A robotics research group needs a human-sized right hand for its care robot's arm. The robot has to pick up cups, handles and small household things in ordinary rooms. The group also studies grasping, so each finger must move by itself, and each fingertip must report how hard and in what direction it is touched. The product is a five-finger dexterous robot hand.

The arm has no free space behind its mounting face, so everything that moves or controls the hand travels in the hand. The group's workshop has plain machines, and its technicians must be able to exchange a finger with hand tools. Rooms are dry, up to 30 °C.

The arm's adapter is fixed. It has four M3 screws on a 28 × 17 mm rectangle. Two 3 mm dowels stand in line with the short sides, one on the centre line and one 3 mm off it. None may enter the hand by more than 4.5 mm. The robot supplies 12 V on two lines, of which its stop button cuts only the motors' line, and it speaks CAN.

| Target | Value |
|---|---|
| Hands a year | 10 |
| Independently driven motions | 15: each finger spreads, bends and curls; the thumb swings, bends and curls |
| Bend of every finger and thumb joint | at least 80° |
| Spread of a finger | at least 15° each way |
| Load on each fingertip, in any pose | 0.4 kg (2 kg shared in a wrapping grasp) |
| Full travel of any joint, unloaded | 1.2 s at most |
| Life | 150,000 loaded grasps |
| Pinch | thumb tip to every fingertip |
| Touch | felt anywhere on the pad |
| Mounting face to middle fingertip | 245 mm at most |
| Palm without thumb | 105 mm wide, 60 mm deep at most |
| Mass | 1.0 kg at most |
| Power | 48 W at most |

The designer's answer:

**What a fingertip asks of the joints**

I start with the finger, because the palm has to feed it. With phalanges of 43, 30 and 34.5 mm, the pad bears 23.5 mm beyond the end joint. The load of 0.4 kg is 3.9 N. On a straight finger that puts 3.9 × 96.5 mm = 0.38 N m on the knuckle.

The end joint needs no motor of its own. A crossed link makes it follow the middle joint, 90° for 90°. The price is that the middle joint's drive then lifts the pad by 53.5 + 23.5 = 77 mm for each radian, so it has to give 0.30 N m. That gives 19 joints and 15 drives, three for each digit.

**Fifteen drives in one palm**

Four fingers inside 105 mm allow a pitch of about 23 mm. A motor in each joint is the obvious layout. A 10 mm motor with a 32:1 gearhead gives 1.2 mN m × 32 × 0.79 = 0.030 N m, a twelfth of what the knuckle needs. It is also 30 mm long, too long to lie across a finger. So the drives go into the palm, and something has to carry the force up.

Tendons are light, but each needs a return and a tensioner. A 1 mm rope would bend over a 12 mm pulley at every grasp, which is hard on it for 150,000 cycles. I choose push rods pulled by screws. They work both ways and need no tension.

The screw is a ball screw, 4 mm with 1 mm lead. Its force is 1.2 mN m × 32 × 2π / 1 mm × 0.74 = 178 N, and the controller limits it to 200 N. A plain screw of the same size would be about 43 % efficient against 94 %, leaving about 80 N, and the middle joint would fail its load. The ball screw's static rating of 420 N is 2.1 times the limit. Its life is (290/178)³ = 4.3 million turns, or about 180,000 grasps at 24 turns each.

Two drives stand abreast, 11 mm apart, with the third behind the left one. They fit a housing 22 mm wide. The side wall beside a front drive's seat is only 0.45 mm, along one line, and between the rear bore and the left slider's way it is 0.36 mm. I accept both, because the sliders press elsewhere.

A bronze slider carries each ball nut. The rod pulls 6.5 mm beside the screw, and 200 N × 6.5 / 16 mm = 81 N of side load must not reach the balls. The slider's skirt and a long leg take it, while the nut floats.

**Three rods through one knuckle**

The two front rods pull on one cross pin, 6 mm from the knuckle's axis, with their balls 8 mm apart. Pulling together they bend the finger; pulling against each other they spread it. One drive for each motion would also carry the load, but then the spread drive would idle during a grip.

The rear rod has to pass the knuckle. It pulls a rocker that turns on the same cross pin, and a bronze link goes on from there to the second phalanx. The rocker's ball runs about 5 to 6.5 mm from the knuckle's axis, so the rear drive has to follow the knuckle as it bends.

Together the rods press the knuckle with about 460 N. That would dent ball bearings of this size, so it turns in two bronze bushes, 3 mm bore and 2 mm wide: 230 / (3 × 2) = 38 MPa. The rods are alloy steel. Their weakest section is the 1.15 mm thread relief, at 200 / 1.04 mm² = 192 MPa.

First and second phalanges are split lengthwise into halves. The links are laid into the open right half, and the left half closes over the pins.

**The thumb**

A thumb module standing beside the fingers would add 23 mm and make the palm about 117 mm wide. I lay it crosswise in the heel, where it also ties the foot to the heel plate. Its rear drive swings a barrel. The two front rods run up through the barrel and a hollow neck to the thumb's knuckle and end joint. The neck is rolled 32°, so that the thumb closes toward the fingers. The low base shortens its reach, as the check shows.

**Touch**

Each tip has a six-axis force sensor between a core and a cap. The rubber pad is bonded to the cap only and stands clear of the core, so every touch passes through the sensor, unless it presses the pad's rim onto the core.

**Making ten a year**

Housings, yokes and phalanges are milled from 7075 aluminium; foot, heel plate and palm frame from 6061. All are anodised. Knuckle pins, bushes and rods are turned. Links are laser-cut and reamed. The back cover is sintered from nylon powder, so it needs no tool and can follow the stepped outline of the modules. Only the pads get a mould. Drives, sensors, plugs, dowels and standard screws are bought. Rod ends this small are not, so the shop swages its own eyes round bronze balls.

**Leads**

Each module has a driver board behind it, and a palm board in the heel shares out the supply with motor and logic lines apart. A four-core ribbon runs to each fingertip. It lies in one loose turn round each bending axis, so bending only widens the turn. A bow below the knuckle takes up the spread.

**Assembly and service**

A finger is built in its right halves, closed, and pinned into its yoke. Sliders and yoke are then lowered into the housing, and the drives are screwed in from below. Finger modules go onto the frame, and the thumb onto foot and heel plate; then the two are joined. Boards and cover come last.

To exchange a finger, a technician takes off the cover, unplugs and unscrews that driver board, and undoes two screws. The middle finger stands behind the heel plate's strap, so for that one the palm board, the thumb's driver board and the strap's screws come out too, and the frame has to come off the foot and the thumb module first. The new finger is then zeroed.

**Check against the brief**

- *Motions:* met, 15.
- *Bend:* met, 90° against 80° at every bending joint.
- *Spread:* met at the joint, 20° each way, but a finger gets there only if its neighbour gives way. A full fist ends where the pad meets the palm.
- *Fingertip load:* to be tested. I estimate 0.33 N m at the middle joint's worst straight pose, and 0.33 / 0.077 = 4.3 N against 3.9 N. That is a thin margin. The 2 kg of a wrapping grasp is 0.4 kg a digit if all five share evenly; the real shares, and the grip that friction needs, have to be worked out and tested.
- *Travel time:* met by calculation. The knuckle's 95° at 90°/s takes 1.06 s of the 1.2 s.
- *Life:* the screws reach 180,000 grasps if the drive's maker confirms the ratings. The first phalanx's tongue is the other limit, at an estimated 210 MPa, and has to be tested. Wear of bushes and rod ends must still be worked out.
- *Pinch:* missed. The thumb meets the index finger and just reaches the middle one. I estimate that it stays 4 mm short of the ring finger and 19 mm of the little finger, and no pinch is flat pad on flat pad. Before release the thumb's lengths, roll and swing must be worked out anew, with the fingers raised for the brakes asked for below, until its tip reaches all four fingers, and its drives' torques checked again.
- *Touch:* met by the layout for light touches; the force that closes the gap between rim and core, 0.9 mm at front and back but only 0.4 mm at the sides, has to be worked out, and calibration to be tested.
- *Height:* 220 mm without brakes, to be checked with them. They lengthen the drives, which end close above the thumb module, so the fingers have to rise, by 25 mm at most.
- *Palm:* met without brakes or supply plug, 94.5 mm wide against 105 mm, and 52 mm deep over the supply socket against 60 mm. The thumb's drives lie crosswise, so the width has to be checked with their brakes, and the depth with the plug and its leads.
- *Mass:* estimated at 850 g without brakes, to be weighed with them.
- *Power:* to be checked with the brakes. Logic and all motors at their limit would take (15 × 0.24 + 0.3) A × 12 V = 47 W and leave 1 W to hold the brakes open. So the controller must cap the motors' total at 15 × 0.22 = 3.3 A, which still gives every drive its 178 N; the model doesn't have this cap yet. With the logic that is 43.2 W, and 4.8 W are left, or 0.32 W for each of fifteen brakes.
- *Adapter and supply lines:* met. The foot is 4.5 mm thick and has the adapter's screw and dowel holes. Motor and logic lines enter apart, CAN leaves by the same socket, and all drives and boards lie in the hand.
- *Finger exchange:* met, with hand tools, but the middle finger takes much longer because the frame has to come off.
- *Volume:* met; only the pads need a mould.
- *Rooms:* a winding takes 0.22² × 14 = 0.7 W in a grip. I expect about 35 K of rise, to be tested with all drives loaded.

There are no brakes, so a grip can open when motor power is cut. The stop button could then spill a hot drink over someone, so before release the drives must get brakes that hold without power and can be released to free a caught hand. The model has none of these changes yet: it still shows drives without brakes, fingers that are not raised, and the thumb with its old lengths, roll and swing. The joints are open to dust and have a few hundredths of a millimetre of play, since no spring preloads them.

design.py (build123d, millimetres) builds the pieces and their assembly, and ends with product, the parts list, where each made piece names the folder of its shop programs. Its other words: bodies: what moves as one, the first standing still; joins: how the copies of a body hold; joints: a tree, each at 0 in the pose drawn; stops: copies that meet at the end of a range; loops: pins that close a linkage; couples: gears, screws, belts and cables; cables: drawn only; order: each copy with the way it comes from, and how far; show: about six seconds of the product at work; stands: false if it is held, hung or bolted down; mounted: what a wall, door or bench holds; part_of: the larger machine; yearly: how many are made in a year; spec: the ratings, loads, sizes and flows of such a product; drives: what moves each axis; tools: tool points with their payload; tolerances: datums, sizes and fits that matter, by piece. Part 1 of 3:

FILE: design.py
"""Five-finger research hand: 19 joints, moved by 15 ball-screw drives in the palm through push rods and links."""

import math
from collections import defaultdict

from build123d import *


# ---------------------------------------------------------------- plane geometry


def polar(radius, angle):
    return Vector(radius, 0).rotate(Axis.Z, angle)


def heading(v):
    return math.degrees(math.atan2(v.Y, v.X))


def meet(a, to_a, b, to_b):
    """The point at these distances from a and b, to the right of the line from a to b."""
    span = (b - a).length
    return a + polar(to_a, heading(b - a) - math.degrees(math.acos((to_a**2 + span**2 - to_b**2) / (2 * to_a * span))))


def on_side(p, x=0):
    """A point of the side view (y, z), at x."""
    return Vector(x, p.X, p.Y)


X, Y, Z = Vector(1, 0, 0), Vector(0, 1, 0), Vector(0, 0, 1)
UP = (Align.CENTER, Align.CENTER, Align.MIN)
DOWN = (Align.CENTER, Align.CENTER, Align.MAX)

# ---------------------------------------------------------------- sizes

# Pins and threads
PIN, PIN_TIGHT, PIN_FREE = 2, 1.98, 2.03  # an h6 dowel, the hole in which it is pressed, and that in which it runs or slides
AXLE, AXLE_FREE, RUNNING = 3, 3.03, 0.03  # a journal is so much under its bush
PITCH = {1.6: 0.35, 2: 0.4, 2.5: 0.45, 3: 0.5, 6: 0.5, 9: 0.5}
CLEAR = {1.6: 1.8, 2: 2.2, 2.5: 2.7}
SUNK_HEAD = {2: 4.7, 2.5: 5.6}  # ISO 10642
HEADS = {("ISO4762", 1.6): 3, ("ISO4762", 2.5): 4.5, ("ISO7045", 2): 4}
KEYS = {("ISO4762", 1.6): 1.5, ("ISO4762", 2.5): 2, ("ISO10642", 2): 1.3, ("ISO10642", 2.5): 1.5, ("ISO4026", 2): 0.9, ("ISO4026", 2.5): 1.3}
LEAD_IN, EDGE_BREAK, EDGE_BEVEL = 0.3, 0.2, 0.5
RELIEF = {1.6: (1.15, 0.9), 2: (1.5, 0.9), 2.5: (1.9, 0.9)}  # where a turned thread ends: diameter, width

# Bushes: bore, outside, width. A finger's rods pull with 460 N, which would dent ball bearings this small
BUSHES = {"Knuckle bush": (AXLE, 6, 2), "Middle bush": (PIN_FREE, 5, 1.5)}
PIVOT_BORE, PIVOT_BUSH, FLANGE_D, FLANGE, FLANGE_RECESS = 4, 8, 9.2, 0.6, 7
BOND = 0.02  # play for the retaining compound round a bush
PIVOT_SEAT, KNUCKLE_SEAT, JOINT_SEAT = (outside + BOND for outside in (PIVOT_BUSH, BUSHES["Knuckle bush"][1], BUSHES["Middle bush"][1]))
SIDE_GAP, END_PLAY = 0.2, 0.05  # on each side of a tongue in its fork, and of the bosses or bushes that locate it
KNUCKLE_BOSS, JOINT_BOSS = 4.6, 3

# Pose and ranges, from the straight hand: spread, knuckle, middle joint
POSE = {"index": (16, 11, 6), "middle": (-3, -4, 5), "ring": (-5, 4, 2), "little": (-12, 23, 28)}
THUMB_POSE = (14, 5, 4)
SPREAD, BEND, CURL, SWING = (-20, 20), (-5, 90), (0, 90), (-5, 35)
OVERRUN = 1  # from the end of a range to its stop

# Module housing: origin on the spread axis, z along the drives, -y the palm
HALF_WIDTH, FRONT, BACK, TOP, BOTTOM, CORNER, CORNER_BLEND = 11, -13, 15.5, -13, -37.5, 3.5, 1.5
LUG, LUG_RADIUS = 2.3, 6.4
PIVOT_IN = LUG + SIDE_GAP  # where the yoke or barrel begins
HORN_TOP, HORN_FLOOR, HORN_RADIUS = 7.5, 5.6, 1.1  # the rear lug's horns stop the spread
DRIVE_X, FRONT_ROW, REAR_ROW, EAR_SKEW = 5.5, -6, 8.5, 17
DRIVES = {  # place, and the way that the slider's ear points
    "right": (Vector(DRIVE_X, FRONT_ROW), 90 + EAR_SKEW),
    "left": (Vector(-DRIVE_X, FRONT_ROW), 90 - EAR_SKEW),
    "rear": (Vector(-DRIVE_X, REAR_ROW), -EAR_SKEW),
}
SIDE_NOTCH = 6
LOCK_Z, GREASE_Z, GREASE_THREAD, STOP_Z = -35.7, -16.8, 2.5, -9
STRAP_HOLES = (-18, -35)
FRAME_SCREWS = ((6.5, -18), (6.5, -33))  # x, z
FRAME_DOWELS = ((1.5, -20), (2, -30))

# Spindle drive
DRIVE_D, DRIVE_END, END_CAP = 10, -59.5, 8  # the black cap holds the encoder and the motor's brushes
ENCODER_LONG, MOTOR_LONG, STAGES_LONG = 4, 20, 6
NOSE_D, NOSE_LONG, NOSE_RUN_OUT = 9, 2.5, 0.8  # the nose is the outer ring of the screw's four-point bearing
DRIVE_FACE = DRIVE_END + ENCODER_LONG + MOTOR_LONG + STAGES_LONG
NOSE_END, DRIVE_SEAT = DRIVE_FACE + NOSE_LONG, DRIVE_D + 0.1
SCREW_D, SCREW_LEAD, SCREW_TIP, SCREW_SHANK = 4, 1, -5, NOSE_LONG  # three leads of the screw stand above the nut's balls at the top of every stroke
NUT_BODY, NUT_BODY_FLATS = (8, 6), (7, 1.3)  # across, long: the body holds three circuits of 0.6 mm balls and their returns, and passes the core hole of the drive's thread
NUT_THREAD, NUT_D, NUT_FLATS, NUT_OUT, NUT_SKEW = 6, 6.4, 5.6, 1.4, 45  # neck and ridges lie askew, so that they bear clear of the slider's fork and flutes
RATED_FORCE, PEAK_FORCE = 178, 200  # N: the motor's steady torque through gearhead and screw, and the current limit

# Slider: origin in its top face, ear along +x. Only its skirt and its leg guide it, 16 mm and more apart
SLIDER_BORE, SLIDER_PLAY, SLIDER_LONG, SLIDER_ROOM = 9.8, 0.08, 8, 10.4  # above the bore, its room runs on through the inner faces of lugs and pillar
NUT_FLOAT, NUT_END_PLAY = 0.15, 0.04
SKIRT_BORE, SKIRT_LEAD = NUT_BODY[0] + 2 * NUT_FLOAT, 0.5
FLUTE_AT, FLUTE_D, FLUTE_LONG = polar(5.3, 100), 2.6, 3.7  # one in each side of the skirt; the slider stop meets its end
EAR_WIDE, EAR_END, EAR_ROOM, EAR_BLEND = 6, 6.6, 0.15, 6
EAR_BALL, EAR_FLOOR = Vector(6.5, 0, -1.9), -4.6
LEG_AT, LEG_BORE, LEG_LONG, LEG_POINT = 7.6, 4, 17, 1.2
WEB_TOP, WEB_BOTTOM, WEB_END, RIDGE_WIDE, RIDGE_HIGH = -0.7, -1.9, 4.6, 1.2, 0.1  # the web lies between the nut's body and its ring
RING_SEAT, RING_D, RING_HIGH, TOMMY_D, TOMMY_HOLES = WEB_TOP + NUT_END_PLAY, 7.4, 2, 0.8, 6
STOP_D, STOP_LONG = 3.2, 3

# Rod ends and push rods. No catalogue rod end fits a finger, so the shop swages its own
BALL_D, BALL_WIDE, BALL_PLAY, FORK_GAP = 3.5, 2.5, 0.01, 2.6
EYE_D, EYE_WIDE, SHANK_D, SHANK_FROM, SHANK_TO, SHANK_NECK, SHANK_TAPER = 4.8, 1.4, 2.4, 3, 7, 1.3, 1
ROD_D, ROD_THREAD, ROD_STUD, ROD_END_DEEP = 2, 1.6, 2.8, 3.4
RODS = {"Knuckle rod": 25.7, "Rocker rod": 27.1, "Thumb knuckle rod": 44.2, "Thumb rocker rod": 45.2}  # ball to ball
SWING_STUD = 5  # joins the two rod ends of the thumb's swing, face to face

# Knuckle
KNUCKLE = Vector(2.5, 11.7)  # bending axis in the yoke, side view
CHEEK_IN, CHEEK_OUT, CHEEK_RADIUS = 8.1, 10.1, 7.5
CHEEK_HEEL = (2, 4.5)  # from and to, behind the axis
YOKE_BOSS, YOKE_HIP, YOKE_BRIDGE, YOKE_DECK, YOKE_CORNER = 3, 2, 6.5, 4, 4
YOKE_WINDOW, WINDOW_RADIUS = (-5, 9.1), 2.6
TAB_HALF, TAB_FROM, TAB_TOP, RISER_HALF, RISER_THICK = 1.5, 7.2, 9, 3, 2.2  # the tab swings between the horns
CHEEK_MAGNET, MAGNET, RING_MAGNET, SWING_MAGNET = polar(5.2, 115), 2, (2, 4, 1.5), (4, 3)
MAGNET_SEAT, SWING_MAGNET_SEAT = MAGNET + 0.1, SWING_MAGNET[0] + 0.1
PIVOT_HEAD, PIVOT_HEAD_HIGH, PIVOT_PILOT, PIVOT_THREAD, PIVOT_STUD, PIVOT_KEY = 5.5, 1, 0.8, 2.5, 3.3, 1.5
PIVOT_KEY_DEEP, PIVOT_JOURNAL = 1.4, PIVOT_IN + SIDE_GAP
AXLE_SHOULDER, AXLE_THREAD = 5.7, 2  # where a knuckle pin seats in its phalanx

# Phalanges: origin on their own joint, z along them, -y the palm
FIRST, SECOND, THUMB_FIRST = 43, 30, 34
FINGER_HALF, FIRST_HALF, SECOND_HALF, EDGE_RADIUS = 9, 7.5, 7, 3
WALL, ROOM_HALF, SHOULDER, INNER_RADIUS = 1.4, 6.3, 7.8, 1.6
PALM_GAP, PALM_LIP, HOOD = 7.3, 1.2, 2  # the palm wall ends before the next joint, in a bevel that turns up along the fork; the back wall ends past it
HOOD_FROM = 11.5  # the back wall begins above the rocker's swing
WAIST, WAIST_FROM, WAIST_BEFORE = 0.5, 8.5, 4.5  # one shallow arc in each side, between the joints
BEVEL, BEVEL_BLEND = ((-3, 10), (-FIRST_HALF, 22)), 10
TONGUE_HALF, SECOND_TONGUE_IN, SECOND_START, SECOND_FORK_FROM = ROOM_HALF - SIDE_GAP, 4, 5.6, 22.7
POST_RADIUS, HEAD_SEAT, HEAD_ROOM, RING_ROOM = 2, 6.9, 3.2, 3.6
FIRST_POSTS = (Vector(-3.9, 18.2), Vector(4.2, FIRST - 13))
THUMB_POSTS = (Vector(-4.2, 14), Vector(4.2, THUMB_FIRST - 12))
SECOND_POSTS = (Vector(-3.9, 11.5), Vector(3.9, 19))
ROD_RELIEF = polar(4.6, -125)  # a flat on the tongue clears the knuckle rod at full spread
AXLE_BOSS, AXLE_BOSS_IN, PIN_BOSS = 2.3, 2.8, 1.8
RIB_FRONT, RIB_CORNER = -4.7, 1  # the rib on each tongue of a finger passes behind the yoke's bridge at full bend

# Linkage in the side view
CROSS_PIN, BALL_X = polar(6, 143), 4  # carries the rocker between the two knuckle rods
THUMB_CROSS_PIN = polar(8, 120)  # keeps the rocker's ball near the knuckle's axis, so that its rod takes little from the knuckle
THUMB_PIN, THUMB_BALL_X, THUMB_FORK_FLOOR = polar(6.5, -58), ROOM_HALF - FORK_GAP / 2, -2.4
ROCKERS = {"Rocker": (polar(10.8, 33), polar(10.8, -33)), "Thumb rocker": (polar(8.5, 26), polar(10, -40))}  # the link's pin and the ball's
ROCKER_HALF, ROCKER_HUB, ROCKER_ROOT = 2.6, 2, 2.8
BALL_LAND, UNDERCUT_GAP, UNDERCUT_D, UNDERCUT_ARC = 1.5, 3.4, 10, (-150, -50)  # a finger's rocker is undercut round the lands that locate the ball
BESIDE_BALL, BESIDE_ROCKER = BALL_X + FORK_GAP / 2, ROCKER_HALF + END_PLAY
MIDDLE_CRANK, CRANK = polar(5.6, 152), polar(4.5, 147)  # in the second phalanx, and in the tip core
ANCHOR = polar(4.5, 57)  # of the crossed link, from the middle joint
LINK_THICK, LINK_WIDE, LINK_EYE, LINK_MAGNET = 2, 2.5, 2, 12
DRIVE_LINK, THUMB_LINK = 33, 24
CROSSED_LINK = (Vector(0, SECOND) + CRANK - ANCHOR).length

# Fingertip: the pad sits on a cap, which only the force sensor joins to the core
CORE_HALF, CORE_END, CORE_HUB, CORE_SLOT, CORE_SEAT = 5, 8, 3.1, 5.2, 6.8
CORE_BACK = (polar(CORE_HUB, -30), Vector(CORE_HALF, CRANK.Y))  # its slanted back, from the hub to the corner
LEDGE_FROM, LEDGE_FOOT = 0.5, -2  # the ledge on which that lands in the thumb: where its face begins and where it leaves the back wall, from the joint
SENSOR_D, SENSOR_HIGH, SENSOR_HOLES, SENSOR_THREAD = 9.6, 9, (-2.8, 2.8), 3.5
CAP_D, CAP_BORE, CAP_FROM, CAP_SEAT, CAP_NOSE, CAP_END, CAP_HEAD_ROOM = 11.6, 10.2, 9, 19, 7.5, 27, 4.8
PAD_LIP, PAD_LIP_HALF, PAD_BASE, PAD_GAP = 4.7, 5.9, 7.7, 0.4
PAD_ROWS = (  # z, half width, palm side, back, fullness
    (4, 8.9, -7, 7, 5), (7.5, 8.9, -7, 7, 4.8), (11, 8.8, -7, 7, 4.2), (15, 8.8, -7.3, 6.8, 3.4), (19, 9, -8.2, 6.5, 2.9), (23.5, 9.2, -9.3, 6, 2.5),
    (27, 9, -9.7, 5.3, 2.3), (30.3, 7.9, -9.1, 4, 2.1), (32.6, 6, -7.8, 2.3, 2), (34, 3.6, -6, 0.2, 2), (34.5, 1.2, -4, -2, 2),
)

# Thumb: its module lies along +x, and the barrel swings about the module's own x
THUMB_AT, THUMB_ROLL, NECK = Vector(17, 0, 18), 32, 30.3
THUMB_HALF, BARREL_RADIUS, BARREL_BACK, BARREL_LIP = 13.5, 10, -0.6, 162  # the lip, at this angle, passes over the ball screws
BARREL_HALF = THUMB_HALF - PIVOT_IN
PILLAR, PILLAR_STEP, WINDOW_FROM, WINDOW_DEEP = (-8.5, -2), 0.6, -17, 3.6
THUMB_GREASE_Z = -24.5
SWING_PIN, SWING_LOBE = polar(7.2, -15), 2.5
SWING_SLOT = SWING_PIN.Y + EYE_D / 2 + 0.6
SWING_STOP = polar(7, 35)  # a screw's head in the barrel runs in a slot of the lower cheek
TUNNEL, TUNNEL_STEP, TUNNEL_CORNER = (13, -8.6, 5.2), (6.4, 0.4), 3.1  # width, front, rear; its rear above this height, where the knuckle rod leans back
NECK_D, NECK_BORE, NECK_FROM, NECK_PRESS = 17, 15.6, 3, 0.02
TENON_FLATS, TENON_END, NECK_FLOOR = 14, 10.1, 11  # the neck's solid foot, whose flats set the roll
TENON_RELIEF = (3.7, 23)  # from this far along a flat, at this angle, to clear the seat's round corners
NECK_PINS = (Vector(-3.5, 6.3), Vector(3.5, 6.3))  # from each end of the barrel, before and behind the neck's axis
ROD_SLOT, RIBBON_NOTCH = (9.4, -7.4, 6.9, 2.8), 2.1  # through the tenon: width, front, rear, corners
COLLAR_D, COLLAR_FROM, FLARE_FROM, FLARE_D, NECK_END, MOUTH_D = 18.5, 16, 19, 25.5, 22.3, 16
NECK_HOOD = (10.1, 11.4, NECK + 2)  # inside, outside, end
MOUTH_RELIEF, MOUTH_RELIEF_D = Vector(-4, 4.2, 19.6), 6  # where the knuckle rod leans back
BARREL_MAGNET = Vector(-7.8, 6.6, 1.9)
FOOT_SCREWS = ((4, -18), (4, -33))  # y, z in the thumb housing

# Palm
FINGER_PITCH = 23
MODULES = {"index": (FINGER_PITCH, 98), "middle": (0, 101), "ring": (-FINGER_PITCH, 98), "little": (-2 * FINGER_PITCH, 91)}  # x, z
FOOT_LEFT, FOOT_RIGHT, FOOT_STEP = -31, 11.5, 10
FOOT_THICK = THUMB_AT.Z - THUMB_HALF
HEEL_THICK, HEEL_RIGHT, HEEL_TOP, HEEL_CORNER, HEEL_WINDOW = 3, -1.3, 34, 5, 31.5
HEEL_FRONT, HEEL_BLEND = FRONT - HEEL_THICK, 4
STRAP_HALF, STRAP_TOP, STRAP_SUNK = 6.5, 89.5, 0.2
HEEL_HOLES, HEEL_HOLE_D = ((-27.8, 19.5), (0, 53.5)), 2.1
HEEL_FLANGE, HEEL_SCREWS = -8.5, ((-10.8, -35.2), (-10.8, -26))  # y, z in the thumb housing
ADAPTER_AT, ADAPTER_SQUARE = (-9.5, -1), (28, 17)  # four M3 and two 3 mm dowels for the arm adapter, which may enter 4.5 mm at most
ADAPTER_DOWELS = ((-14, 0), (14, -3))  # one stands aside, so that the hand goes on one way only

# Palm frame and back cover
FRAME_THICK, FRAME_BOSS_D, FRAME_TOP, FRAME_EAR_HOLE = 2.5, 4.6, -6, 10
STEM_LEFT, STEM_RIGHT, APRON_LEFT, APRON_RIGHT = -36, 24.5, 26, 30
FRAME_FOOT_SCREWS = (-27.5, 8.5)  # x
FRAME_BACK = BACK + FRAME_THICK
LEAD_SLOT, RIBBON_WAY = (3, -55.5, 12, 3.2), (8.5, -5.2)  # x, z, length, width behind a module
GROMMET_BORE, GROMMET_D, GROMMET_RIM, GROMMET_RIM_THICK = 5.2, 6.5, 7.6, 0.6  # passes the ribbon's plug
COVER_WALL, COVER_GAP, COVER_EAVES, COVER_BACK, COVER_HEEL, COVER_HEEL_TOP = 1, 0.5, 23.5, 26, 32, 47
COVER_POSTS, COVER_POST_D, COVER_SEAT = ((-42, 29.2), (31, 35), (-32.5, 93), (-9.5, 94.5)), 6.4, 1.5

# Boards; all their parts face the back
BOARD_Y, BOARD_THICK, BOARD_RADIUS = FRAME_BACK + 1, 1, 1
BOARD_TOP = BOARD_Y + BOARD_THICK
DRIVER_BOARD, DRIVER_TONGUE = (-6.5, 13, -50, -7.5), 4  # left, right, bottom, top behind a module
DRIVER_HOLES = ((-3.5, -11), (10, -47))
DRIVER_PLUGS = {"rear": (-1.2, -47), "left": (-1.2, -41.7), "right": (7.9, -41.7), "bus": (7, -27.4), "finger": (RIBBON_WAY[0], -10.2)}
WAYS = {"Drive": 6, "Bus": 8, "Ribbon": 4}  # JST SUR connectors
WAY_PITCH, HEADER_THICK, HEADER_HIGH, HEADER_WALL = 0.8, 2, 2.3, 0.4
PLUG_DEEP, PLUG_HIGH, PLUG_KEY, PLUG_TIGHT = 1.5, 2.8, 0.5, 0.04
STANDOFF, STANDOFF_FLATS, STANDOFF_STUD = 5, 4, 3
PALM_BOARD_AT, PALM_BOARD, PALM_HOLES, PALM_NOTCH = (-5, 21), (56, 32), (50, 26), (1.5, 10)
PALM_PLUGS = {"index": (-16.2, 13), "middle": (-5.4, 13), "ring": (5.4, 13), "little": (16.2, 13), "thumb": (23.5, 0)}  # on the board
SOCKET_AT, SOCKET, SOCKET_PITCH = (-19.5, -1), (13.2, 7.4, 9.9), 3  # Micro-Fit 3.0, 2 x 3
ANGLE_BOARD, ANGLE_PADS, ANGLE_PAD_PITCH = (5.6, 9, 0.8), 2.6, 1.2
KNUCKLE_SENSOR, JOINT_SENSOR = Vector(1.8, 7.2), Vector(-2.9, -11.8)  # from the phalanx's own and its next joint
CORE_D, LEAD_BEND = 0.4, 1.4  # a core of the drives' and bus leads, and the radius with which they leave their plugs

# A finger's ribbon lies in one loose turn round each joint's axis, between two clips. Bending only widens the turn, by 0.8 mm at most
FINE_CORE, LANE = 0.3, 1.3  # AWG 36, and the room for four such cores
KNUCKLE_TURN, JOINT_TURN, TURN_END = AXLE_BOSS + 0.3, 2.2, 155  # radii in the straight finger, and the angle at which the ribbon leaves
KNUCKLE_LANES, MIDDLE_LANES, END_LANES = ((x + LANE / 2, x - LANE / 2) for x in (4.1, 2.65, -3.5))  # x at which it enters and leaves
SWING_LANE, CORE_LANE, CORE_LEAD, CORE_LEAD_D = 5.6, 2.8, Vector(-3.6, -1.2), 1.7  # x on the thumb's swing axis; the tip core's slot, and its hole under the sensor
BOW_X, BOW_LEGS = RIBBON_WAY[0] + 0.8, (7.5, 9.5)  # the bow's bend lies so far from the clips in housing and yoke, which is slack for the whole spread
CLIP_JAWS, CLIP_D, CLIP_SEAT, CLIP_FOOT = 1.75, 1.85, 1.9, 4

# Where the clips stand: x along the ribbon, z into their seats
HOUSING_CLIP = Plane((RIBBON_WAY[0], 11.5, TOP + 1.5), -Y, -Z)
YOKE_CLIP = Plane((5.5, 7.8, 2.2), Z, Y)
NECK_CLIP = Plane((SWING_LANE, 0, 20.6), Z, X)
FIRST_CLIPS = (Plane((KNUCKLE_LANES[1], -2, 5.9), Z, X), Plane((MIDDLE_LANES[0], 0.8, FIRST - 5.7), Z, X))
THUMB_CLIPS = (Plane((KNUCKLE_LANES[1], -2, 4.2), Z, X), Plane((-MIDDLE_LANES[0], 0.8, THUMB_FIRST - 5.7), Z, -X))
SECOND_CLIPS = (Plane((MIDDLE_LANES[1], 0.1, 9.6), Z + Y / 3, X), Plane((END_LANES[0], 0.7, 21.2), Z, -X))

# ---------------------------------------------------------------- features


def side(x=0):
    return Plane.YZ.offset(x)


def face(y=0):
    return Plane.XZ.offset(-y)


def level(z=0):
    return Plane.XY.offset(z)


def slab(x0, x1, y0, y1, z0, z1, mode=Mode.ADD):
    with Locations((min(x0, x1), min(y0, y1), min(z0, z1))):
        Box(abs(x1 - x0), abs(y1 - y0), abs(z1 - z0), align=Align.MIN, mode=mode)


def boss(at, way, d, high):
    with Locations(Plane(at, z_dir=way)):
        Cylinder(d / 2, high, align=UP)


def hole(at, way, d, deep, lead=0):
    """A round hole from at, with a 45 degree lead-in or countersink."""
    with Locations(Plane(at, z_dir=way)):
        Cylinder(d / 2, deep, align=UP, mode=Mode.SUBTRACT)
        if lead:
            Cone(d / 2 + lead, d / 2, lead, align=UP, mode=Mode.SUBTRACT)


def tapped(at, way, d, deep):
    """A blind thread; its core hole goes two pitches further."""
    hole(at, way, d, deep)
    hole(at, way, d - PITCH[d], deep + 2 * PITCH[d])


def reamed(at, way, d, deep):
    """A blind dowel hole; its drilled hole goes a little further."""
    hole(at, way, d, deep, LEAD_IN)
    hole(at, way, round(d - 0.2, 1), deep + 0.6)


def relief(at, way, d):
    groove, wide = RELIEF[d]
    hole(at, way, d, wide)
    boss(at, way, groove, wide)


def sunk(at, way, d, deep, under=0):
    hole(at, way, CLEAR[d], deep, (SUNK_HEAD[d] - CLEAR[d]) / 2 + under)


def clip_seat(clip, deep=CLIP_FOOT):
    hole(clip.origin, clip.z_dir, CLIP_SEAT, deep)


def chain(*discs):
    """Circles (centre, radius), each joined to the next by their tangents."""
    with BuildSketch() as sketch:
        for centre, radius in discs:
            with Locations(Vector(centre)):
                Circle(radius)
        for (a, ra), (b, rb) in zip(discs, discs[1:]):
            a, b = Vector(a), Vector(b)
            way, turn = heading(b - a), math.degrees(math.acos((ra - rb) / (b - a).length))
            Polygon(a + polar(ra, way - turn), b + polar(rb, way - turn), b + polar(rb, way + turn), a + polar(ra, way + turn), align=None)
    return sketch.sketch


def between(x0, x1, y0, y1, mode=Mode.ADD):
    with Locations((min(x0, x1), min(y0, y1))):
        Rectangle(abs(x1 - x0), abs(y1 - y0), align=Align.MIN, mode=mode)


def corners(sketch, hollow):
    """The sharp corners of a sketch: its hollow ones, or its pointed ones."""
    found = []
    for area in sketch.sketch_local.faces():
        for corner in area.vertices():
            at = Vector(corner)
            into = sum((edge % end * (1 - 2 * end) for edge in area.edges() for end in (0, 1) if (edge @ end - at).length < 1e-5), Vector())
            if into.length > 0.1 and area.is_inside(at + into.normalized() * 0.02) != hollow:
                found.append(corner)
    return found


# ---------------------------------------------------------------- drive modules


def keyhole(body, ear):
    """A slider's outline, or its way's: the round body, and the ear along +x."""
    with BuildSketch() as plan:
        Circle(body / 2)
        add(chain(((0, 0), ear / 2), ((EAR_END, 0), ear / 2)))
        fillet(corners(plan, hollow=True), EAR_BLEND)
    return plan.sketch


def drive_ways():
    """From below: each drive's seat and thread, and the reamed bore for its slider's leg. From above: the bore for the skirt, and the room for the ear."""
    for at, ear in DRIVES.values():
        hole(at + Z * BOTTOM, Z, DRIVE_SEAT, DRIVE_FACE - BOTTOM)
        hole(at + Z * DRIVE_FACE, Z, NOSE_D, NOSE_LONG + NOSE_RUN_OUT)
        hole(at + polar(LEG_AT, ear) + Z * BOTTOM, Z, LEG_BORE, NOSE_END - BOTTOM)
        extrude(Pos(at + Z * NOSE_END) * Rot(0, 0, ear) * keyhole(SLIDER_BORE, EAR_WIDE + 2 * EAR_ROOM), TOP - NOSE_END, Z, mode=Mode.SUBTRACT)
        hole(at + Z * TOP, -Z, SLIDER_BORE - 2 * EDGE_BREAK, 1, 2 * EDGE_BREAK)
        hole(at + Z * TOP, Z, SLIDER_ROOM, HORN_TOP - TOP)


def frame_holes():
    for x, z in FRAME_SCREWS:
        tapped((x, BACK, z), -Y, 2.5, 6.3)
    for x, z in FRAME_DOWELS:
        reamed((x, BACK, z), -Y, PIN_FREE, 2.6)


def horn_flank(z):
    """How far from the middle the side of the yoke's tab lies at this height, with the spread at its stop."""
    way = polar(1, SPREAD[1] + OVERRUN)
    return (TAB_HALF + z * way.Y) / way.X


def make_finger_housing():
    with BuildPart() as housing:
        with BuildSketch(level(BOTTOM)) as plan:
            between(-HALF_WIDTH, HALF_WIDTH, FRONT, BACK)
            chamfer([v for v in plan.vertices() if v.X < 0 or v.Y < 0], CORNER)
            fillet([v for v in plan.vertices() if v.X < 0 or v.Y < 0], CORNER_BLEND)
        extrude(amount=TOP - BOTTOM)
        with BuildSketch(face(FRONT)):
            between(-LUG_RADIUS, LUG_RADIUS, TOP, 0)
            Circle(LUG_RADIUS)
        extrude(amount=LUG, dir=Y)
        with BuildSketch(face(BACK)) as horns:
            between(-LUG_RADIUS, LUG_RADIUS, TOP, HORN_TOP)
            Polygon(*((hand * horn_flank(z), z) for hand, z in ((-1, HORN_FLOOR), (1, HORN_FLOOR), (1, HORN_TOP), (-1, HORN_TOP))), align=None, mode=Mode.SUBTRACT)
            fillet(corners(horns, hollow=True), HORN_RADIUS)
        extrude(amount=LUG, dir=-Y)
        hole(Y * FRONT, Y, PIVOT_SEAT, LUG, LEAD_IN)
        hole(Y * BACK, -Y, PIVOT_SEAT, LUG, LEAD_IN)
        drive_ways()
        slab(-HALF_WIDTH, -DRIVE_X, REAR_ROW - SIDE_NOTCH / 2, REAR_ROW + SIDE_NOTCH / 2, BOTTOM, DRIVE_FACE, Mode.SUBTRACT)
        frame_holes()
        for x in (-DRIVE_X, DRIVE_X):
            hole((x, FRONT, LOCK_Z), Y, 2, FRONT_ROW - FRONT)
            hole((x, FRONT, GREASE_Z), Y, GREASE_THREAD, FRONT_ROW - FRONT)
        hole((-DRIVE_X, BACK, LOCK_Z), -Y, 2, BACK - REAR_ROW)
        hole((0, FRONT, STOP_Z), Y, CLEAR[2], LUG)
        for z in STRAP_HOLES:
            tapped((0, FRONT, z), Y, 2, 2.8)
        clip_seat(HOUSING_CLIP)
    return housing.part


def swing_slot():
    """The head of the stop screw meets its ends just past the swing's range."""
    spare = math.degrees((HEAD_ROOM - HEADS["ISO4762", 1.6]) / 2 / SWING_STOP.length)
    with BuildSketch() as slot:
        with BuildLine(mode=Mode.PRIVATE):
            path = CenterArc((0, 0), SWING_STOP.length, heading(SWING_STOP) + SWING[0] - OVERRUN + spare, SWING[1] - SWING[0] + 2 * (OVERRUN - spare))
        SlotArc(path, HEAD_ROOM)
    return slot.sketch


def make_thumb_housing():
    gap = THUMB_HALF - LUG
    with BuildPart() as housing:
        with BuildSketch(side()):
            between(FRONT, BACK, BOTTOM, TOP)
            add(chain(((0, 0), BARREL_RADIUS)))
            Polygon((FRONT, TOP), (BACK, TOP), polar(BARREL_RADIUS, 20), polar(BARREL_RADIUS, 145), (FRONT, PILLAR[1]), align=None)
        extrude(amount=THUMB_HALF, both=True)
        chamfer(housing.faces().sort_by(Axis.X)[0].edges(), EDGE_BEVEL)
        slab(-gap, gap, FRONT + LUG, BACK, TOP, BARREL_RADIUS, Mode.SUBTRACT)
        slab(-gap, gap, FRONT, 0, PILLAR[1], BARREL_RADIUS, Mode.SUBTRACT)
        with BuildSketch(face(FRONT)):
            with Locations((0, (WINDOW_FROM + PILLAR[0]) / 2)):
                RectangleRounded(2 * gap, PILLAR[0] - WINDOW_FROM, INNER_RADIUS)
        extrude(amount=WINDOW_DEEP, dir=Y, mode=Mode.SUBTRACT)
        slab(-gap, gap, FRONT, FRONT + PILLAR_STEP, PILLAR[0] - INNER_RADIUS, PILLAR[1], Mode.SUBTRACT)
        extrude(side(gap) * swing_slot(), LUG, X, mode=Mode.SUBTRACT)
        drive_ways()
        frame_holes()
        for way in (X, -X):
            hole(way * THUMB_HALF, -way, PIVOT_SEAT, LUG, LEAD_IN)
        for at, z in thumb_set_screws():
            hole((math.copysign(THUMB_HALF, at.X), at.Y, z), -X * math.copysign(1, at.X), 2 if z == LOCK_Z else GREASE_THREAD, THUMB_HALF - DRIVE_X)
        for y, z in FOOT_SCREWS:
            tapped((THUMB_HALF, y, z), -X, 2.5, 4.3)
        for y, z in HEEL_SCREWS:
            tapped((-THUMB_HALF, y, z), X, 2, 3.2)
    return housing.part


def thumb_set_screws():
    """A lock for each drive, and the grease plug in the top face."""
    return [*((at, LOCK_Z) for at, _ in DRIVES.values()), (DRIVES["left"][0], THUMB_GREASE_Z)]


def nut_neck(play=0):
    """The ball nut's neck with its two flats, or with play the slider's hole for it."""
    with BuildSketch() as section:
        Circle(NUT_D / 2 + play)
        Rectangle(2 * NUT_D, NUT_FLATS + 2 * play, rotation=NUT_SKEW, mode=Mode.INTERSECT)
    return section.sketch


def make_slider():
    """The ball nut floats sideways in the web and rocks on a ridge, so that the screw takes only thrust; the flats hold it from turning."""
    skirt = SLIDER_BORE - SLIDER_PLAY
    with BuildPart() as slider:
        extrude(level(-SLIDER_LONG) * keyhole(skirt, EAR_WIDE), SLIDER_LONG, Z)
        rim = chain(((0, 0), skirt / 2 - SKIRT_LEAD), ((2 * EAR_END, 0), skirt / 2 - SKIRT_LEAD))
        extrude(level(-SLIDER_LONG) * rim, SLIDER_LONG, Z, taper=-45, mode=Mode.INTERSECT)
        for hand in (1, -1):
            hole((FLUTE_AT.X, hand * FLUTE_AT.Y, 0), -Z, FLUTE_D, FLUTE_LONG)
        boss((LEG_AT, 0, -SLIDER_LONG), -Z, LEG_BORE - SLIDER_PLAY, LEG_LONG)
        chamfer(slider.faces().sort_by(Axis.Z)[0].edges(), LEG_POINT)
        slab(0, 2 * EAR_END, -FORK_GAP / 2, FORK_GAP / 2, EAR_FLOOR, 0, Mode.SUBTRACT)
        with BuildSketch(level(-EDGE_BEVEL)):  # a lead-in, and room for the leaning rod
            between(0, 2 * EAR_END, -FORK_GAP / 2, FORK_GAP / 2)
        extrude(amount=EDGE_BEVEL, taper=-45, mode=Mode.SUBTRACT)
        slab(-skirt, WEB_END, -skirt, skirt, WEB_TOP, 0, Mode.SUBTRACT)
        with BuildSketch(level(WEB_TOP)):
            between(-skirt, WEB_END, -skirt, skirt)
            Rectangle(RIDGE_WIDE, 2 * skirt, rotation=NUT_SKEW, mode=Mode.SUBTRACT)
        extrude(amount=-RIDGE_HIGH, mode=Mode.SUBTRACT)
        extrude(nut_neck(NUT_FLOAT), WEB_BOTTOM, mode=Mode.SUBTRACT)
        hole(-Z * SLIDER_LONG, Z, SKIRT_BORE, SLIDER_LONG + WEB_BOTTOM)
        hole(EAR_BALL - Y * EAR_WIDE / 2, Y, PIN_TIGHT, EAR_WIDE)
    return slider.part


def tommy_ways():
    return [polar(1, 360 * k / TOMMY_HOLES) for k in range(TOMMY_HOLES)]


def make_nut_ring():
    """It is tightened against the shoulder of the nut's neck with a tommy bar, and leaves the slider free."""
    with BuildPart() as ring:
        Cylinder(RING_D / 2, RING_HIGH, align=UP)
        chamfer(ring.edges().sort_by(Axis.Z)[-1], EDGE_BEVEL)  # room for the leaning rod
        Hole(NUT_THREAD / 2)
        for way in tommy_ways():
            hole(Z * RING_HIGH / 2, way, TOMMY_D, RING_D)
    return ring.part


def make_slider_stop():
    with BuildPart() as stop:
        Cylinder(STOP_D / 2, STOP_LONG, align=UP)
        chamfer(stop.edges().filter_by(GeomType.CIRCLE), EDGE_BREAK)
        Hole(2 / 2)  # M2
    return stop.part


def make_push_rod(name):
    """Along z, origin in its middle."""
    half = RODS[name] / 2 - SHANK_TO
    with BuildPart() as rod:
        Cylinder(ROD_THREAD / 2, 2 * (half + ROD_STUD))
        chamfer(rod.edges().filter_by(GeomType.CIRCLE), EDGE_BREAK)
        Cylinder(ROD_D / 2, 2 * half)
        for way in (Z, -Z):
            relief(way * half, way, ROD_THREAD)
    return rod.part


def rod_end_shank():
    with Locations(Z * SHANK_FROM):
        Cylinder(SHANK_D / 2, SHANK_TO - SHANK_FROM, align=UP)
        Cone(SHANK_NECK / 2, SHANK_D / 2, SHANK_TAPER, align=DOWN)
    tapped(Z * SHANK_TO, -Z, ROD_THREAD, ROD_END_DEEP)


def make_rod_end():
    """As swaged round its ball. The eye's axis is x, and its shank points to +z."""
    with BuildPart() as eye:
        boss(-X * EYE_WIDE / 2, X, EYE_D, EYE_WIDE)
        chamfer(eye.edges().filter_by(GeomType.CIRCLE), LEAD_IN)  # it tilts 17 degrees in its fork
        rod_end_shank()
        Sphere((BALL_D + BALL_PLAY) / 2, mode=Mode.SUBTRACT)
    return eye.part


def make_rod_ball():
    with BuildPart() as ball:
        Sphere(BALL_D / 2)
        Box(BALL_D, BALL_D, BALL_WIDE, mode=Mode.INTERSECT)
        Hole(PIN_FREE / 2)
    return ball.part


def make_bush(name):
    bore, outside, wide = BUSHES[name]
    with BuildPart() as bush:
        Cylinder(outside / 2, wide, align=UP)
        chamfer(bush.edges().filter_by(GeomType.CIRCLE), EDGE_BREAK)
        Hole(bore / 2)
    return bush.part


def make_pivot_bush():
    """Origin under its flange; its inner end locates the yoke or barrel."""
    with BuildPart() as bush:
        Cylinder(PIVOT_BUSH / 2, PIVOT_IN - END_PLAY, align=DOWN)
        chamfer(bush.edges().sort_by(Axis.Z)[0], EDGE_BREAK)
        Cylinder(FLANGE_D / 2, FLANGE, align=UP)
        Hole(PIVOT_BORE / 2)
        hole(Z * FLANGE, -Z, FLANGE_RECESS, FLANGE)
    return bush.part


def key_socket(top):
    """For a 1.5 mm hexagon key."""
    hole(Z * top, -Z, PIVOT_KEY, PIVOT_KEY_DEEP + 0.6)
    with BuildSketch(level(top)) as hexagon:
        RegularPolygon(PIVOT_KEY / 2 + 0.01, 6, major_radius=False)
    extrude(hexagon.sketch, -PIVOT_KEY_DEEP, mode=Mode.SUBTRACT)


def make_pivot_screw():
    """Its journal's end seats on the yoke or barrel, and its head stays clear of the bush."""
    pilot = PIVOT_JOURNAL + PIVOT_PILOT
    with BuildPart() as screw:
        Cylinder(PIVOT_HEAD / 2, PIVOT_HEAD_HIGH, align=UP)
        Cylinder(PIVOT_THREAD / 2, pilot + PIVOT_STUD, align=DOWN)
        chamfer(screw.edges().filter_by(GeomType.CIRCLE).group_by(Axis.Z)[0] + screw.edges().filter_by(GeomType.CIRCLE).group_by(Axis.Z)[-1], LEAD_IN)
        Cylinder((PIVOT_BORE - RUNNING) / 2, PIVOT_JOURNAL, align=DOWN)
        Cylinder((AXLE - RUNNING) / 2, pilot, align=DOWN)
        relief(-Z * pilot, -Z, PIVOT_THREAD)
        key_socket(PIVOT_HEAD_HIGH)
    return screw.part


def make_knuckle_pin():
    """A headless shoulder screw, so that the finger comes out of its yoke again; origin in its outer end."""
    journal = CHEEK_OUT - AXLE_SHOULDER
    with BuildPart() as screw:
        Cylinder((AXLE - RUNNING) / 2, journal, align=DOWN)
        Cylinder(AXLE_THREAD / 2, CHEEK_OUT - AXLE_BOSS_IN, align=DOWN)
        chamfer(screw.edges().filter_by(GeomType.CIRCLE).group_by(Axis.Z)[0] + screw.edges().filter_by(GeomType.CIRCLE).group_by(Axis.Z)[-1], EDGE_BREAK)
        relief(-Z * journal, -Z, AXLE_THREAD)
        key_socket(0)
    return screw.part


# ---------------------------------------------------------------- knuckles


def pivot_seat(at, way):
    """The pilot and thread of a pivot screw."""
    hole(at, way, AXLE, PIVOT_PILOT + 0.3)
    hole(at, way, PIVOT_THREAD, 5.8)


def cheek_view(centre, limits):
    """The round end of a cheek, with the heel on which the phalanx's shoulder lands just behind its range."""
    front, back = (Vector(y, SHOULDER) for y in CHEEK_HEEL)
    tangents = [polar(CHEEK_RADIUS, heading(corner) + way * math.degrees(math.acos(CHEEK_RADIUS / corner.length))) for corner, way in ((back, -1), (front, 1))]
    with BuildSketch() as view:
        Circle(CHEEK_RADIUS)
        Polygon((0, 0), tangents[0], back, front, tangents[1], align=None)
        fillet(view.vertices().group_by(Axis.Y)[-1].sort_by(Axis.X)[-1], 1)
    return Pos(centre) * Rot(0, 0, limits[0] - OVERRUN) * view.sketch


def cheek_holes(centre):
    hole(on_side(centre, CHEEK_OUT), -X, KNUCKLE_SEAT, 2 * CHEEK_OUT, LEAD_IN)
    hole(on_side(centre + CHEEK_MAGNET, CHEEK_OUT), -X, MAGNET_SEAT, CHEEK_OUT - CHEEK_IN)


def make_knuckle_yoke():
    front, rear, top = FRONT + PIVOT_IN, BACK - PIVOT_IN, KNUCKLE.Y + SHOULDER
    hip = Vector(CHEEK_OUT, YOKE_HIP)
    tangent = heading(hip) - math.degrees(math.acos(YOKE_BOSS / hip.length))
    with BuildPart() as yoke:
        with BuildSketch(side()) as view:
            between(front, KNUCKLE.X, -YOKE_BOSS, YOKE_BRIDGE)
            between(front, rear, -YOKE_BOSS, YOKE_DECK)
            add(chain((KNUCKLE, CHEEK_RADIUS), ((KNUCKLE.X, YOKE_DECK), CHEEK_RADIUS - 2)))
            fillet(corners(view, hollow=True), INNER_RADIUS)
            add(cheek_view(KNUCKLE, BEND))
        extrude(amount=CHEEK_OUT, both=True)
        with BuildSketch(face()):
            Circle(YOKE_BOSS)
            Polygon(polar(YOKE_BOSS, tangent), hip, (CHEEK_OUT, top), (-CHEEK_OUT, top), (-CHEEK_OUT, YOKE_HIP), polar(YOKE_BOSS, 180 - tangent), align=None)
        extrude(amount=BACK, both=True, mode=Mode.INTERSECT)
        with BuildSketch() as plan:
            between(-CHEEK_OUT, CHEEK_OUT, front, rear)
            fillet(plan.vertices().group_by(Axis.Y)[0], YOKE_CORNER)
        extrude(amount=top, both=True, mode=Mode.INTERSECT)
        slab(-CHEEK_IN, CHEEK_IN, front, rear, YOKE_BRIDGE, top, Mode.SUBTRACT)
        for z, end in ((YOKE_DECK, 2 * rear), (-YOKE_BOSS, YOKE_WINDOW[1])):
            with BuildSketch(level(z)) as window:
                between(-CHEEK_IN, CHEEK_IN, YOKE_WINDOW[0], end)
                fillet(window.vertices(), WINDOW_RADIUS)
            extrude(amount=top, mode=Mode.SUBTRACT)
        slab(-RISER_HALF, RISER_HALF, rear - RISER_THICK, rear, YOKE_DECK, TAB_TOP)
        slab(-TAB_HALF, TAB_HALF, rear, BACK - LEAD_IN, TAB_FROM, TAB_TOP)
        pivot_seat(Y * front, Y)
        pivot_seat(Y * rear, -Y)
        cheek_holes(KNUCKLE)
        clip_seat(YOKE_CLIP, rear)
    return yoke.part


def make_thumb_barrel():
    wide, front, rear = TUNNEL
    with BuildPart() as barrel:
        with BuildSketch(side()) as view:
            Circle(BARREL_RADIUS)
            Polygon((BARREL_RADIUS, BARREL_BACK), (0, BARREL_BACK), polar(BARREL_RADIUS, BARREL_LIP), (-BARREL_RADIUS, BARREL_RADIUS / 2), (-BARREL_RADIUS, -BARREL_RADIUS), (BARREL_RADIUS, -BARREL_RADIUS), align=None, mode=Mode.SUBTRACT)
            Circle(PIVOT_BUSH / 2)
            fillet(corners(view, hollow=True), INNER_RADIUS)
        extrude(amount=BARREL_HALF, both=True)
        extrude(side() * chain((SWING_PIN, SWING_LOBE), ((SWING_PIN.X, 0), SWING_LOBE)), EAR_WIDE / 2, both=True)
        for end, z in ((rear, -BARREL_RADIUS), TUNNEL_STEP):
            with BuildSketch(level(z)) as tunnel:
                between(-wide / 2, wide / 2, front, end)
                fillet(tunnel.vertices(), TUNNEL_CORNER)
            extrude(amount=NECK_FROM - z, mode=Mode.SUBTRACT)
        with BuildSketch(level(NECK_FROM)) as seat:
            Circle(NECK_D / 2)
            Rectangle(TENON_FLATS, 2 * NECK_D, mode=Mode.INTERSECT)
            fillet(corners(seat, hollow=False), TUNNEL_CORNER)
        extrude(amount=BARREL_RADIUS, mode=Mode.SUBTRACT)
        with BuildSketch(level(BARREL_RADIUS - EDGE_BEVEL)):
            Rectangle(TENON_FLATS, NECK_D)
        extrude(amount=1, taper=-45, mode=Mode.SUBTRACT)
        slab(-FORK_GAP / 2, FORK_GAP / 2, 0, BARREL_RADIUS, -BARREL_RADIUS, SWING_SLOT, Mode.SUBTRACT)
        hole(on_side(SWING_PIN, EAR_WIDE / 2), -X, PIN_TIGHT, EAR_WIDE)
        hole(BARREL_MAGNET, Y, SWING_MAGNET_SEAT, BARREL_RADIUS)
        tapped(on_side(SWING_STOP, BARREL_HALF), -X, 1.6, 3.6)
        for way in (X, -X):
            pivot_seat(way * BARREL_HALF, -way)
            for at in NECK_PINS:
                hole(on_side(at) + way * BARREL_HALF, -way, PIN_TIGHT, BARREL_HALF, LEAD_IN)
    return barrel.part


def neck_section():
    """The neck as it is turned: radius and z, up the outside and down the bore."""
    r, end = (NECK_D + NECK_PRESS) / 2, NECK + SHOULDER
    outside = [(r - LEAD_IN, NECK_FROM), (r, NECK_FROM + LEAD_IN), (r, COLLAR_FROM), (COLLAR_D / 2, COLLAR_FROM), (COLLAR_D / 2, FLARE_FROM), (FLARE_D / 2, FLARE_FROM + (FLARE_D - COLLAR_D) / 2), (FLARE_D / 2, end)]
    return outside, [(MOUTH_D / 2, end), (MOUTH_D / 2, FLARE_FROM), (NECK_BORE / 2, COLLAR_FROM), (NECK_BORE / 2, NECK_FLOOR), (0, NECK_FLOOR), (0, NECK_FROM)]


def turned_neck():
    with BuildPart() as neck:
        with BuildSketch(Plane.XZ):
            Polygon(*sum(neck_section(), []), align=None)
        revolve(axis=Axis.Z)
    return neck.part

def make_thumb_neck():
    """z along the neck from the swing axis, x along the thumb's knuckle."""
    wide, front, rear, radius = ROD_SLOT
    flank = [Vector((TENON_FLATS + NECK_PRESS) / 2, s * TENON_RELIEF[0]) + polar(out, s * (90 + TENON_RELIEF[1])) for s, out in ((-1, NECK_D / 2), (-1, 0), (1, 0), (1, NECK_D / 2))]
    with BuildPart() as neck:
        add(turned_neck())
        with BuildSketch(side()) as view:
            between(-COLLAR_D / 2, 0, 0, NECK_END)
            between(0, NECK_HOOD[1], 0, NECK_HOOD[2])
            between(-CHEEK_RADIUS, 0, 0, NECK)
            add(cheek_view(Vector(0, NECK), CURL))
            fillet(corners(view, hollow=True), INNER_RADIUS)
        extrude(amount=CHEEK_OUT, both=True, mode=Mode.INTERSECT)
        with BuildSketch(level(NECK_END)) as fork:
            between(-CHEEK_IN, CHEEK_IN, -FLARE_D, NECK_HOOD[0])
            fillet(fork.vertices(), WINDOW_RADIUS)
        extrude(amount=NECK, mode=Mode.SUBTRACT)
        hole(MOUTH_RELIEF, Z, MOUTH_RELIEF_D, NECK_END - MOUTH_RELIEF.Z)
        cheek_holes(Vector(0, NECK))
        clip_seat(NECK_CLIP, FLARE_D)
        with BuildSketch(level(NECK_FROM)):
            Circle(NECK_D)
            Polygon(*flank, *(-corner for corner in flank), align=None, rotation=THUMB_ROLL, mode=Mode.SUBTRACT)
        extrude(amount=TENON_END - NECK_FROM, mode=Mode.SUBTRACT)
        with BuildSketch(Rot(0, 0, THUMB_ROLL)) as slot:
            between(-wide / 2, wide / 2, front, rear)
            fillet(slot.vertices(), radius)
            add(chain(((0, 0), RIBBON_NOTCH / 2), ((SWING_LANE - 0.2, 0), RIBBON_NOTCH / 2)))
        extrude(amount=NECK_FLOOR, mode=Mode.SUBTRACT)
        for at in NECK_PINS:
            hole(on_side(at, NECK_D).rotate(Axis.Z, THUMB_ROLL), -polar(1, THUMB_ROLL), PIN_TIGHT, 2 * NECK_D)
    return neck.part


# ---------------------------------------------------------------- phalanges


def ledge_face():
    """The lower and upper end of the ledge, from the thumb's end joint: the tip core's back lands on it just behind its range."""
    hub, corner = (point.rotate(Axis.Z, CURL[0] - OVERRUN) for point in CORE_BACK)
    return [hub + (corner - hub) * (z - hub.Y) / (corner.Y - hub.Y) for z in (LEDGE_FROM, HOOD)]


def finger_room(half, long, posts, start, hood_from=0, bevel=None, ledge=False):
    """The hollow of a phalanx in the side view: all but its palm wall, back wall, screw posts and the thumb's ledge."""
    inner = half - WALL
    with BuildSketch() as walls:
        between(inner, half + 1, max(start, hood_from), long + HOOD)
        (y0, z0), (y1, z1) = bevel or ((-half, start), (-half, start + 1))
        Polygon((-half - 1, z0), (y0 + WALL, z0), (y1 + WALL, z1), (-inner, long - PALM_GAP), (-half - 1, long - PALM_GAP), align=None)
        for post in posts:
            add(chain((post, POST_RADIUS), ((math.copysign(half - 1, post.X), post.Y), POST_RADIUS)))
        if bevel:  # the bevel's wall runs straight up to the first post
            Polygon((y0, z0), (posts[0].X + POST_RADIUS, z0), posts[0] + X * POST_RADIUS, (y0 - 2, posts[0].Y), align=None)
        fillet([v for v in corners(walls, hollow=True) if abs(v.X) < half and min(abs(v.Y - p.Y) for p in posts) < POST_RADIUS + 0.1], INNER_RADIUS)
        if ledge:
            foot = Vector(inner, LEDGE_FOOT)
            with Locations((0, long)):
                Polygon(foot, (inner, HOOD), *reversed(ledge_face()), align=None)
            fillet(walls.vertices().sort_by_distance(foot + Y * long)[0], INNER_RADIUS)
    with BuildSketch() as room:
        between(-half - 0.5, half + 0.5, -2 * SHOULDER, long + 2 * SHOULDER)
        add(walls.sketch, mode=Mode.SUBTRACT)
    return room.sketch


def waist_arc(long):
    """Centre (x, z) and radius of the hollow in the right side."""
    reach = (long - WAIST_BEFORE - WAIST_FROM) / 2
    radius = (reach**2 + WAIST**2) / (2 * WAIST)
    return Vector(FINGER_HALF - WAIST + radius, WAIST_FROM + reach), radius


def round_and_step(half, long, tongue):
    """Rounds the long edges of a phalanx, hollows its sides, bevels its palm wall, and thins its root to the tongue that enters the fork below."""
    centre, radius = waist_arc(long)
    with BuildSketch() as section:
        RectangleRounded(2 * FINGER_HALF, 2 * half, EDGE_RADIUS)
    extrude(section.sketch, long + FINGER_HALF, both=True, mode=Mode.INTERSECT)
    for hand in (1, -1):
        slab(hand * tongue, hand * FINGER_HALF, -half, half, -FINGER_HALF, SHOULDER, Mode.SUBTRACT)
        with BuildSketch(face()) as waist:
            with Locations((hand * centre.X, centre.Y)):
                Circle(radius)
        extrude(waist.sketch, half, both=True, mode=Mode.SUBTRACT)
    with BuildSketch(face(PALM_LIP - half)) as lip:
        between(-ROOM_HALF, ROOM_HALF, long - PALM_GAP, long + FINGER_HALF)
        fillet(lip.vertices(), INNER_RADIUS)
    extrude(lip.sketch, 2 * PALM_LIP, -Y, taper=-45, mode=Mode.SUBTRACT)


def joint_seat(long, hand):
    """A blind seat for a bush in the fork, with room for the pin's end."""
    at, deep = Vector(hand * ROOM_HALF, 0, long), BUSHES["Middle bush"][2]
    hole(at, X * hand, JOINT_SEAT, deep, EDGE_BREAK)
    hole(at, X * hand, RING_ROOM, deep + 0.4)


def cross_hole(at, hand):
    """Cross pins are pressed into the right half while it lies on the anvil, which stops them; the left half slides over them."""
    hole(at, X * hand, PIN_TIGHT if hand > 0 else PIN_FREE, FINGER_HALF, EDGE_BREAK if hand > 0 else LEAD_IN)


def post_holes(posts, hand):
    """The screws go in from the left."""
    for post in posts:
        if hand > 0:
            tapped(on_side(post), X, 1.6, 3.8)
        else:
            hole(on_side(post), -X, CLEAR[1.6], FINGER_HALF)
            hole(on_side(post, -HEAD_SEAT), -X, HEAD_ROOM, FINGER_HALF)


def tongue_rib():
    """Ties the cross pin's boss to the bevel's wall, in the side view."""
    foot, end = (Vector(point) for point in BEVEL)
    middle, back = (foot + end) / 2, CROSS_PIN.X + PIN_BOSS
    with BuildSketch() as rib:
        between(RIB_FRONT, back, CROSS_PIN.Y, middle.Y)
        Polygon(foot, foot + X * WALL, middle + X * WALL, middle, align=None)
        fillet(rib.vertices().sort_by_distance((back, foot.Y))[0], RIB_CORNER)
        with Locations(CROSS_PIN):
            Circle(PIN_BOSS)
        fillet(corners(rib, hollow=True), INNER_RADIUS)
    return rib.sketch


def first_half(hand, thumb):
    """Half of a first phalanx: hand is 1 for the right and -1 for the left half."""
    long, posts, clips, pivot, bevel = (THUMB_FIRST, THUMB_POSTS, THUMB_CLIPS, THUMB_CROSS_PIN, None) if thumb else (FIRST, FIRST_POSTS, FIRST_CLIPS, CROSS_PIN, BEVEL)
    tongue, way = CHEEK_IN - SIDE_GAP, X * hand
    with BuildPart() as half:
        with BuildSketch(side()) as view:
            add(chain(((0, 0), FIRST_HALF), ((0, long), FIRST_HALF)))
            if bevel:
                with BuildSketch(mode=Mode.SUBTRACT):
                    Polygon(bevel[1], (-FIRST_HALF, 0), (0, 0), align=None)
                    Polygon(bevel[1], (0, 0), bevel[0], align=None)
                Circle(FIRST_HALF)
                Polygon(bevel[0], (0, 0), (0, bevel[0][1]), align=None)
                fillet(corners(view, hollow=True), INNER_RADIUS)
                fillet(view.vertices().sort_by_distance(Vector(bevel[1]))[0], BEVEL_BLEND)
                with Locations(Pos(ROD_RELIEF) * Rot(0, 0, heading(ROD_RELIEF))):
                    between(0, FIRST_HALF, -FIRST_HALF, FIRST_HALF, Mode.SUBTRACT)
            add(chain((pivot, PIN_BOSS), *([(THUMB_PIN, PIN_BOSS)] if thumb and hand < 0 else [])))
        extrude(amount=FINGER_HALF, dir=way)
        round_and_step(FIRST_HALF, long, tongue)
        extrude(side() * finger_room(FIRST_HALF, long, posts, SHOULDER, HOOD_FROM, bevel, ledge=thumb), ROOM_HALF, way, mode=Mode.SUBTRACT)
        boss(way * AXLE_BOSS_IN, way, 2 * AXLE_BOSS, ROOM_HALF - AXLE_BOSS_IN)
        boss(way * tongue, way, KNUCKLE_BOSS, SIDE_GAP - END_PLAY)
        inner = BESIDE_ROCKER if thumb else BESIDE_BALL
        web = [((WALL - FIRST_HALF, SHOULDER + 1), 1)] * thumb  # joins the boss to the palm wall
        extrude(side(hand * inner) * chain((pivot, PIN_BOSS), *web), ROOM_HALF - inner, way)
        if bevel:
            extrude(side(hand * inner) * tongue_rib(), tongue - inner, way)
            slab(hand * ROOM_HALF, hand * tongue, RIB_FRONT, 0, pivot.Y, bevel[0][1])  # the tongue is full behind its rib
        cross_hole(on_side(pivot, hand * inner), hand)
        if thumb and hand < 0:  # a fork holds the knuckle rod's pin at both ends
            extrude(side(-AXLE_BOSS_IN) * chain(((AXLE_BOSS / 2, 0), PIN_BOSS), (THUMB_PIN, PIN_BOSS)), ROOM_HALF - AXLE_BOSS_IN, way)
            slab(-ROOM_HALF, FORK_GAP - ROOM_HALF, -FIRST_HALF, FIRST_HALF, -FIRST_HALF, THUMB_FORK_FLOOR, Mode.SUBTRACT)
            hole(on_side(THUMB_PIN), way, PIN_TIGHT, FINGER_HALF)
        if not thumb:
            cross_hole(on_side(ANCHOR + Vector(0, long), hand * ROOM_HALF), hand)
        hole(way * (CHEEK_IN - END_PLAY), -way, AXLE, CHEEK_IN - END_PLAY - AXLE_SHOULDER, EDGE_BREAK)
        hole((0, 0, 0), way, AXLE_THREAD, AXLE_SHOULDER)
        joint_seat(long, hand)
        post_holes(posts, hand)
        for clip in clips:
            clip_seat(clip)
    return half.part


def second_half(hand):
    way = X * hand
    with BuildPart() as half:
        with BuildSketch(side()) as view:
            between(-SECOND_HALF, SECOND_HALF, SECOND_START, SECOND)
            with Locations((0, SECOND)):
                Circle(SECOND_HALF)
            add(chain(((0, 0), CORE_HUB), (MIDDLE_CRANK, LINK_EYE), ((LINK_EYE - SECOND_HALF, SECOND_START), LINK_EYE)))
            between(MIDDLE_CRANK.X, 0.6, 0, SECOND_START)
            with Locations(ANCHOR):  # clears the crossed link's pin
                Circle(INNER_RADIUS + 0.1, mode=Mode.SUBTRACT)
        extrude(amount=FINGER_HALF, dir=way)
        round_and_step(SECOND_HALF, SECOND, TONGUE_HALF)
        room = side() * finger_room(SECOND_HALF, SECOND, SECOND_POSTS, SECOND_START)
        extrude(room, SECOND_TONGUE_IN, way, mode=Mode.SUBTRACT)
        with BuildPart(mode=Mode.SUBTRACT):
            extrude(room, ROOM_HALF, way)
            slab(-FINGER_HALF, FINGER_HALF, -FINGER_HALF, FINGER_HALF, -3 * SHOULDER, SECOND_FORK_FROM, Mode.SUBTRACT)
        boss(way * TONGUE_HALF, way, JOINT_BOSS, SIDE_GAP - END_PLAY)
        for pin in (Vector(), MIDDLE_CRANK):
            cross_hole(on_side(pin, hand * SECOND_TONGUE_IN), hand)
        joint_seat(SECOND, hand)
        post_holes(SECOND_POSTS, hand)
        for clip in SECOND_CLIPS:
            clip_seat(clip)
    return half.part


def make_first_right():
    return first_half(1, False)


def make_first_left():
    return first_half(-1, False)


def make_thumb_right():
    return first_half(1, True)


def make_thumb_left():
    return first_half(-1, True)


def make_second_right():
    return second_half(1)


def make_second_left():
    return second_half(-1)


def core_slots():
    lane = sum(END_LANES) / 2
    return {"link": (-FORK_GAP / 2, FORK_GAP / 2), "ribbon": (lane - CORE_LANE / 2, lane + CORE_LANE / 2)}


def make_tip_core():
    with BuildPart() as core:
        with BuildSketch(side()):
            add(chain(((0, 0), CORE_HUB), (CRANK, LINK_EYE - 0.1)))
            Polygon((-CORE_HALF, CRANK.Y), *CORE_BACK, (CORE_HALF, CORE_END), (-CORE_HALF, CORE_END), align=None)
        extrude(amount=TONGUE_HALF, both=True)
        for way in (X, -X):
            boss(way * TONGUE_HALF, way, JOINT_BOSS, SIDE_GAP - END_PLAY)
        for left, right in core_slots().values():
            slab(left, right, -FINGER_HALF, FINGER_HALF, -CORE_HUB, CORE_SLOT, Mode.SUBTRACT)
        hole(CORE_LEAD + Z * CORE_SLOT, Z, CORE_LEAD_D, CORE_END)
        for y in SENSOR_HOLES:
            hole((0, y, CORE_END), -Z, CLEAR[1.6], CORE_END)
            hole((0, y, CORE_SEAT), -Z, HEAD_ROOM, CORE_SEAT + CORE_HUB)
        hole(X * (ROOM_HALF - END_PLAY), -X, PIN_TIGHT, 2 * ROOM_HALF, EDGE_BREAK)
        hole(on_side(CRANK, TONGUE_HALF), -X, PIN_TIGHT, 2 * TONGUE_HALF, EDGE_BREAK)
    return core.part


def cap_body(play=0):
    with BuildPart() as body:
        with BuildSketch(Plane.XZ):
            Polygon((0, CAP_FROM), (CAP_D / 2 + play, CAP_FROM), (CAP_D / 2 + play, CAP_SEAT), (CAP_NOSE / 2 + play, CAP_END), (0, CAP_END), align=None)
        revolve(axis=Axis.Z)
    return body.part
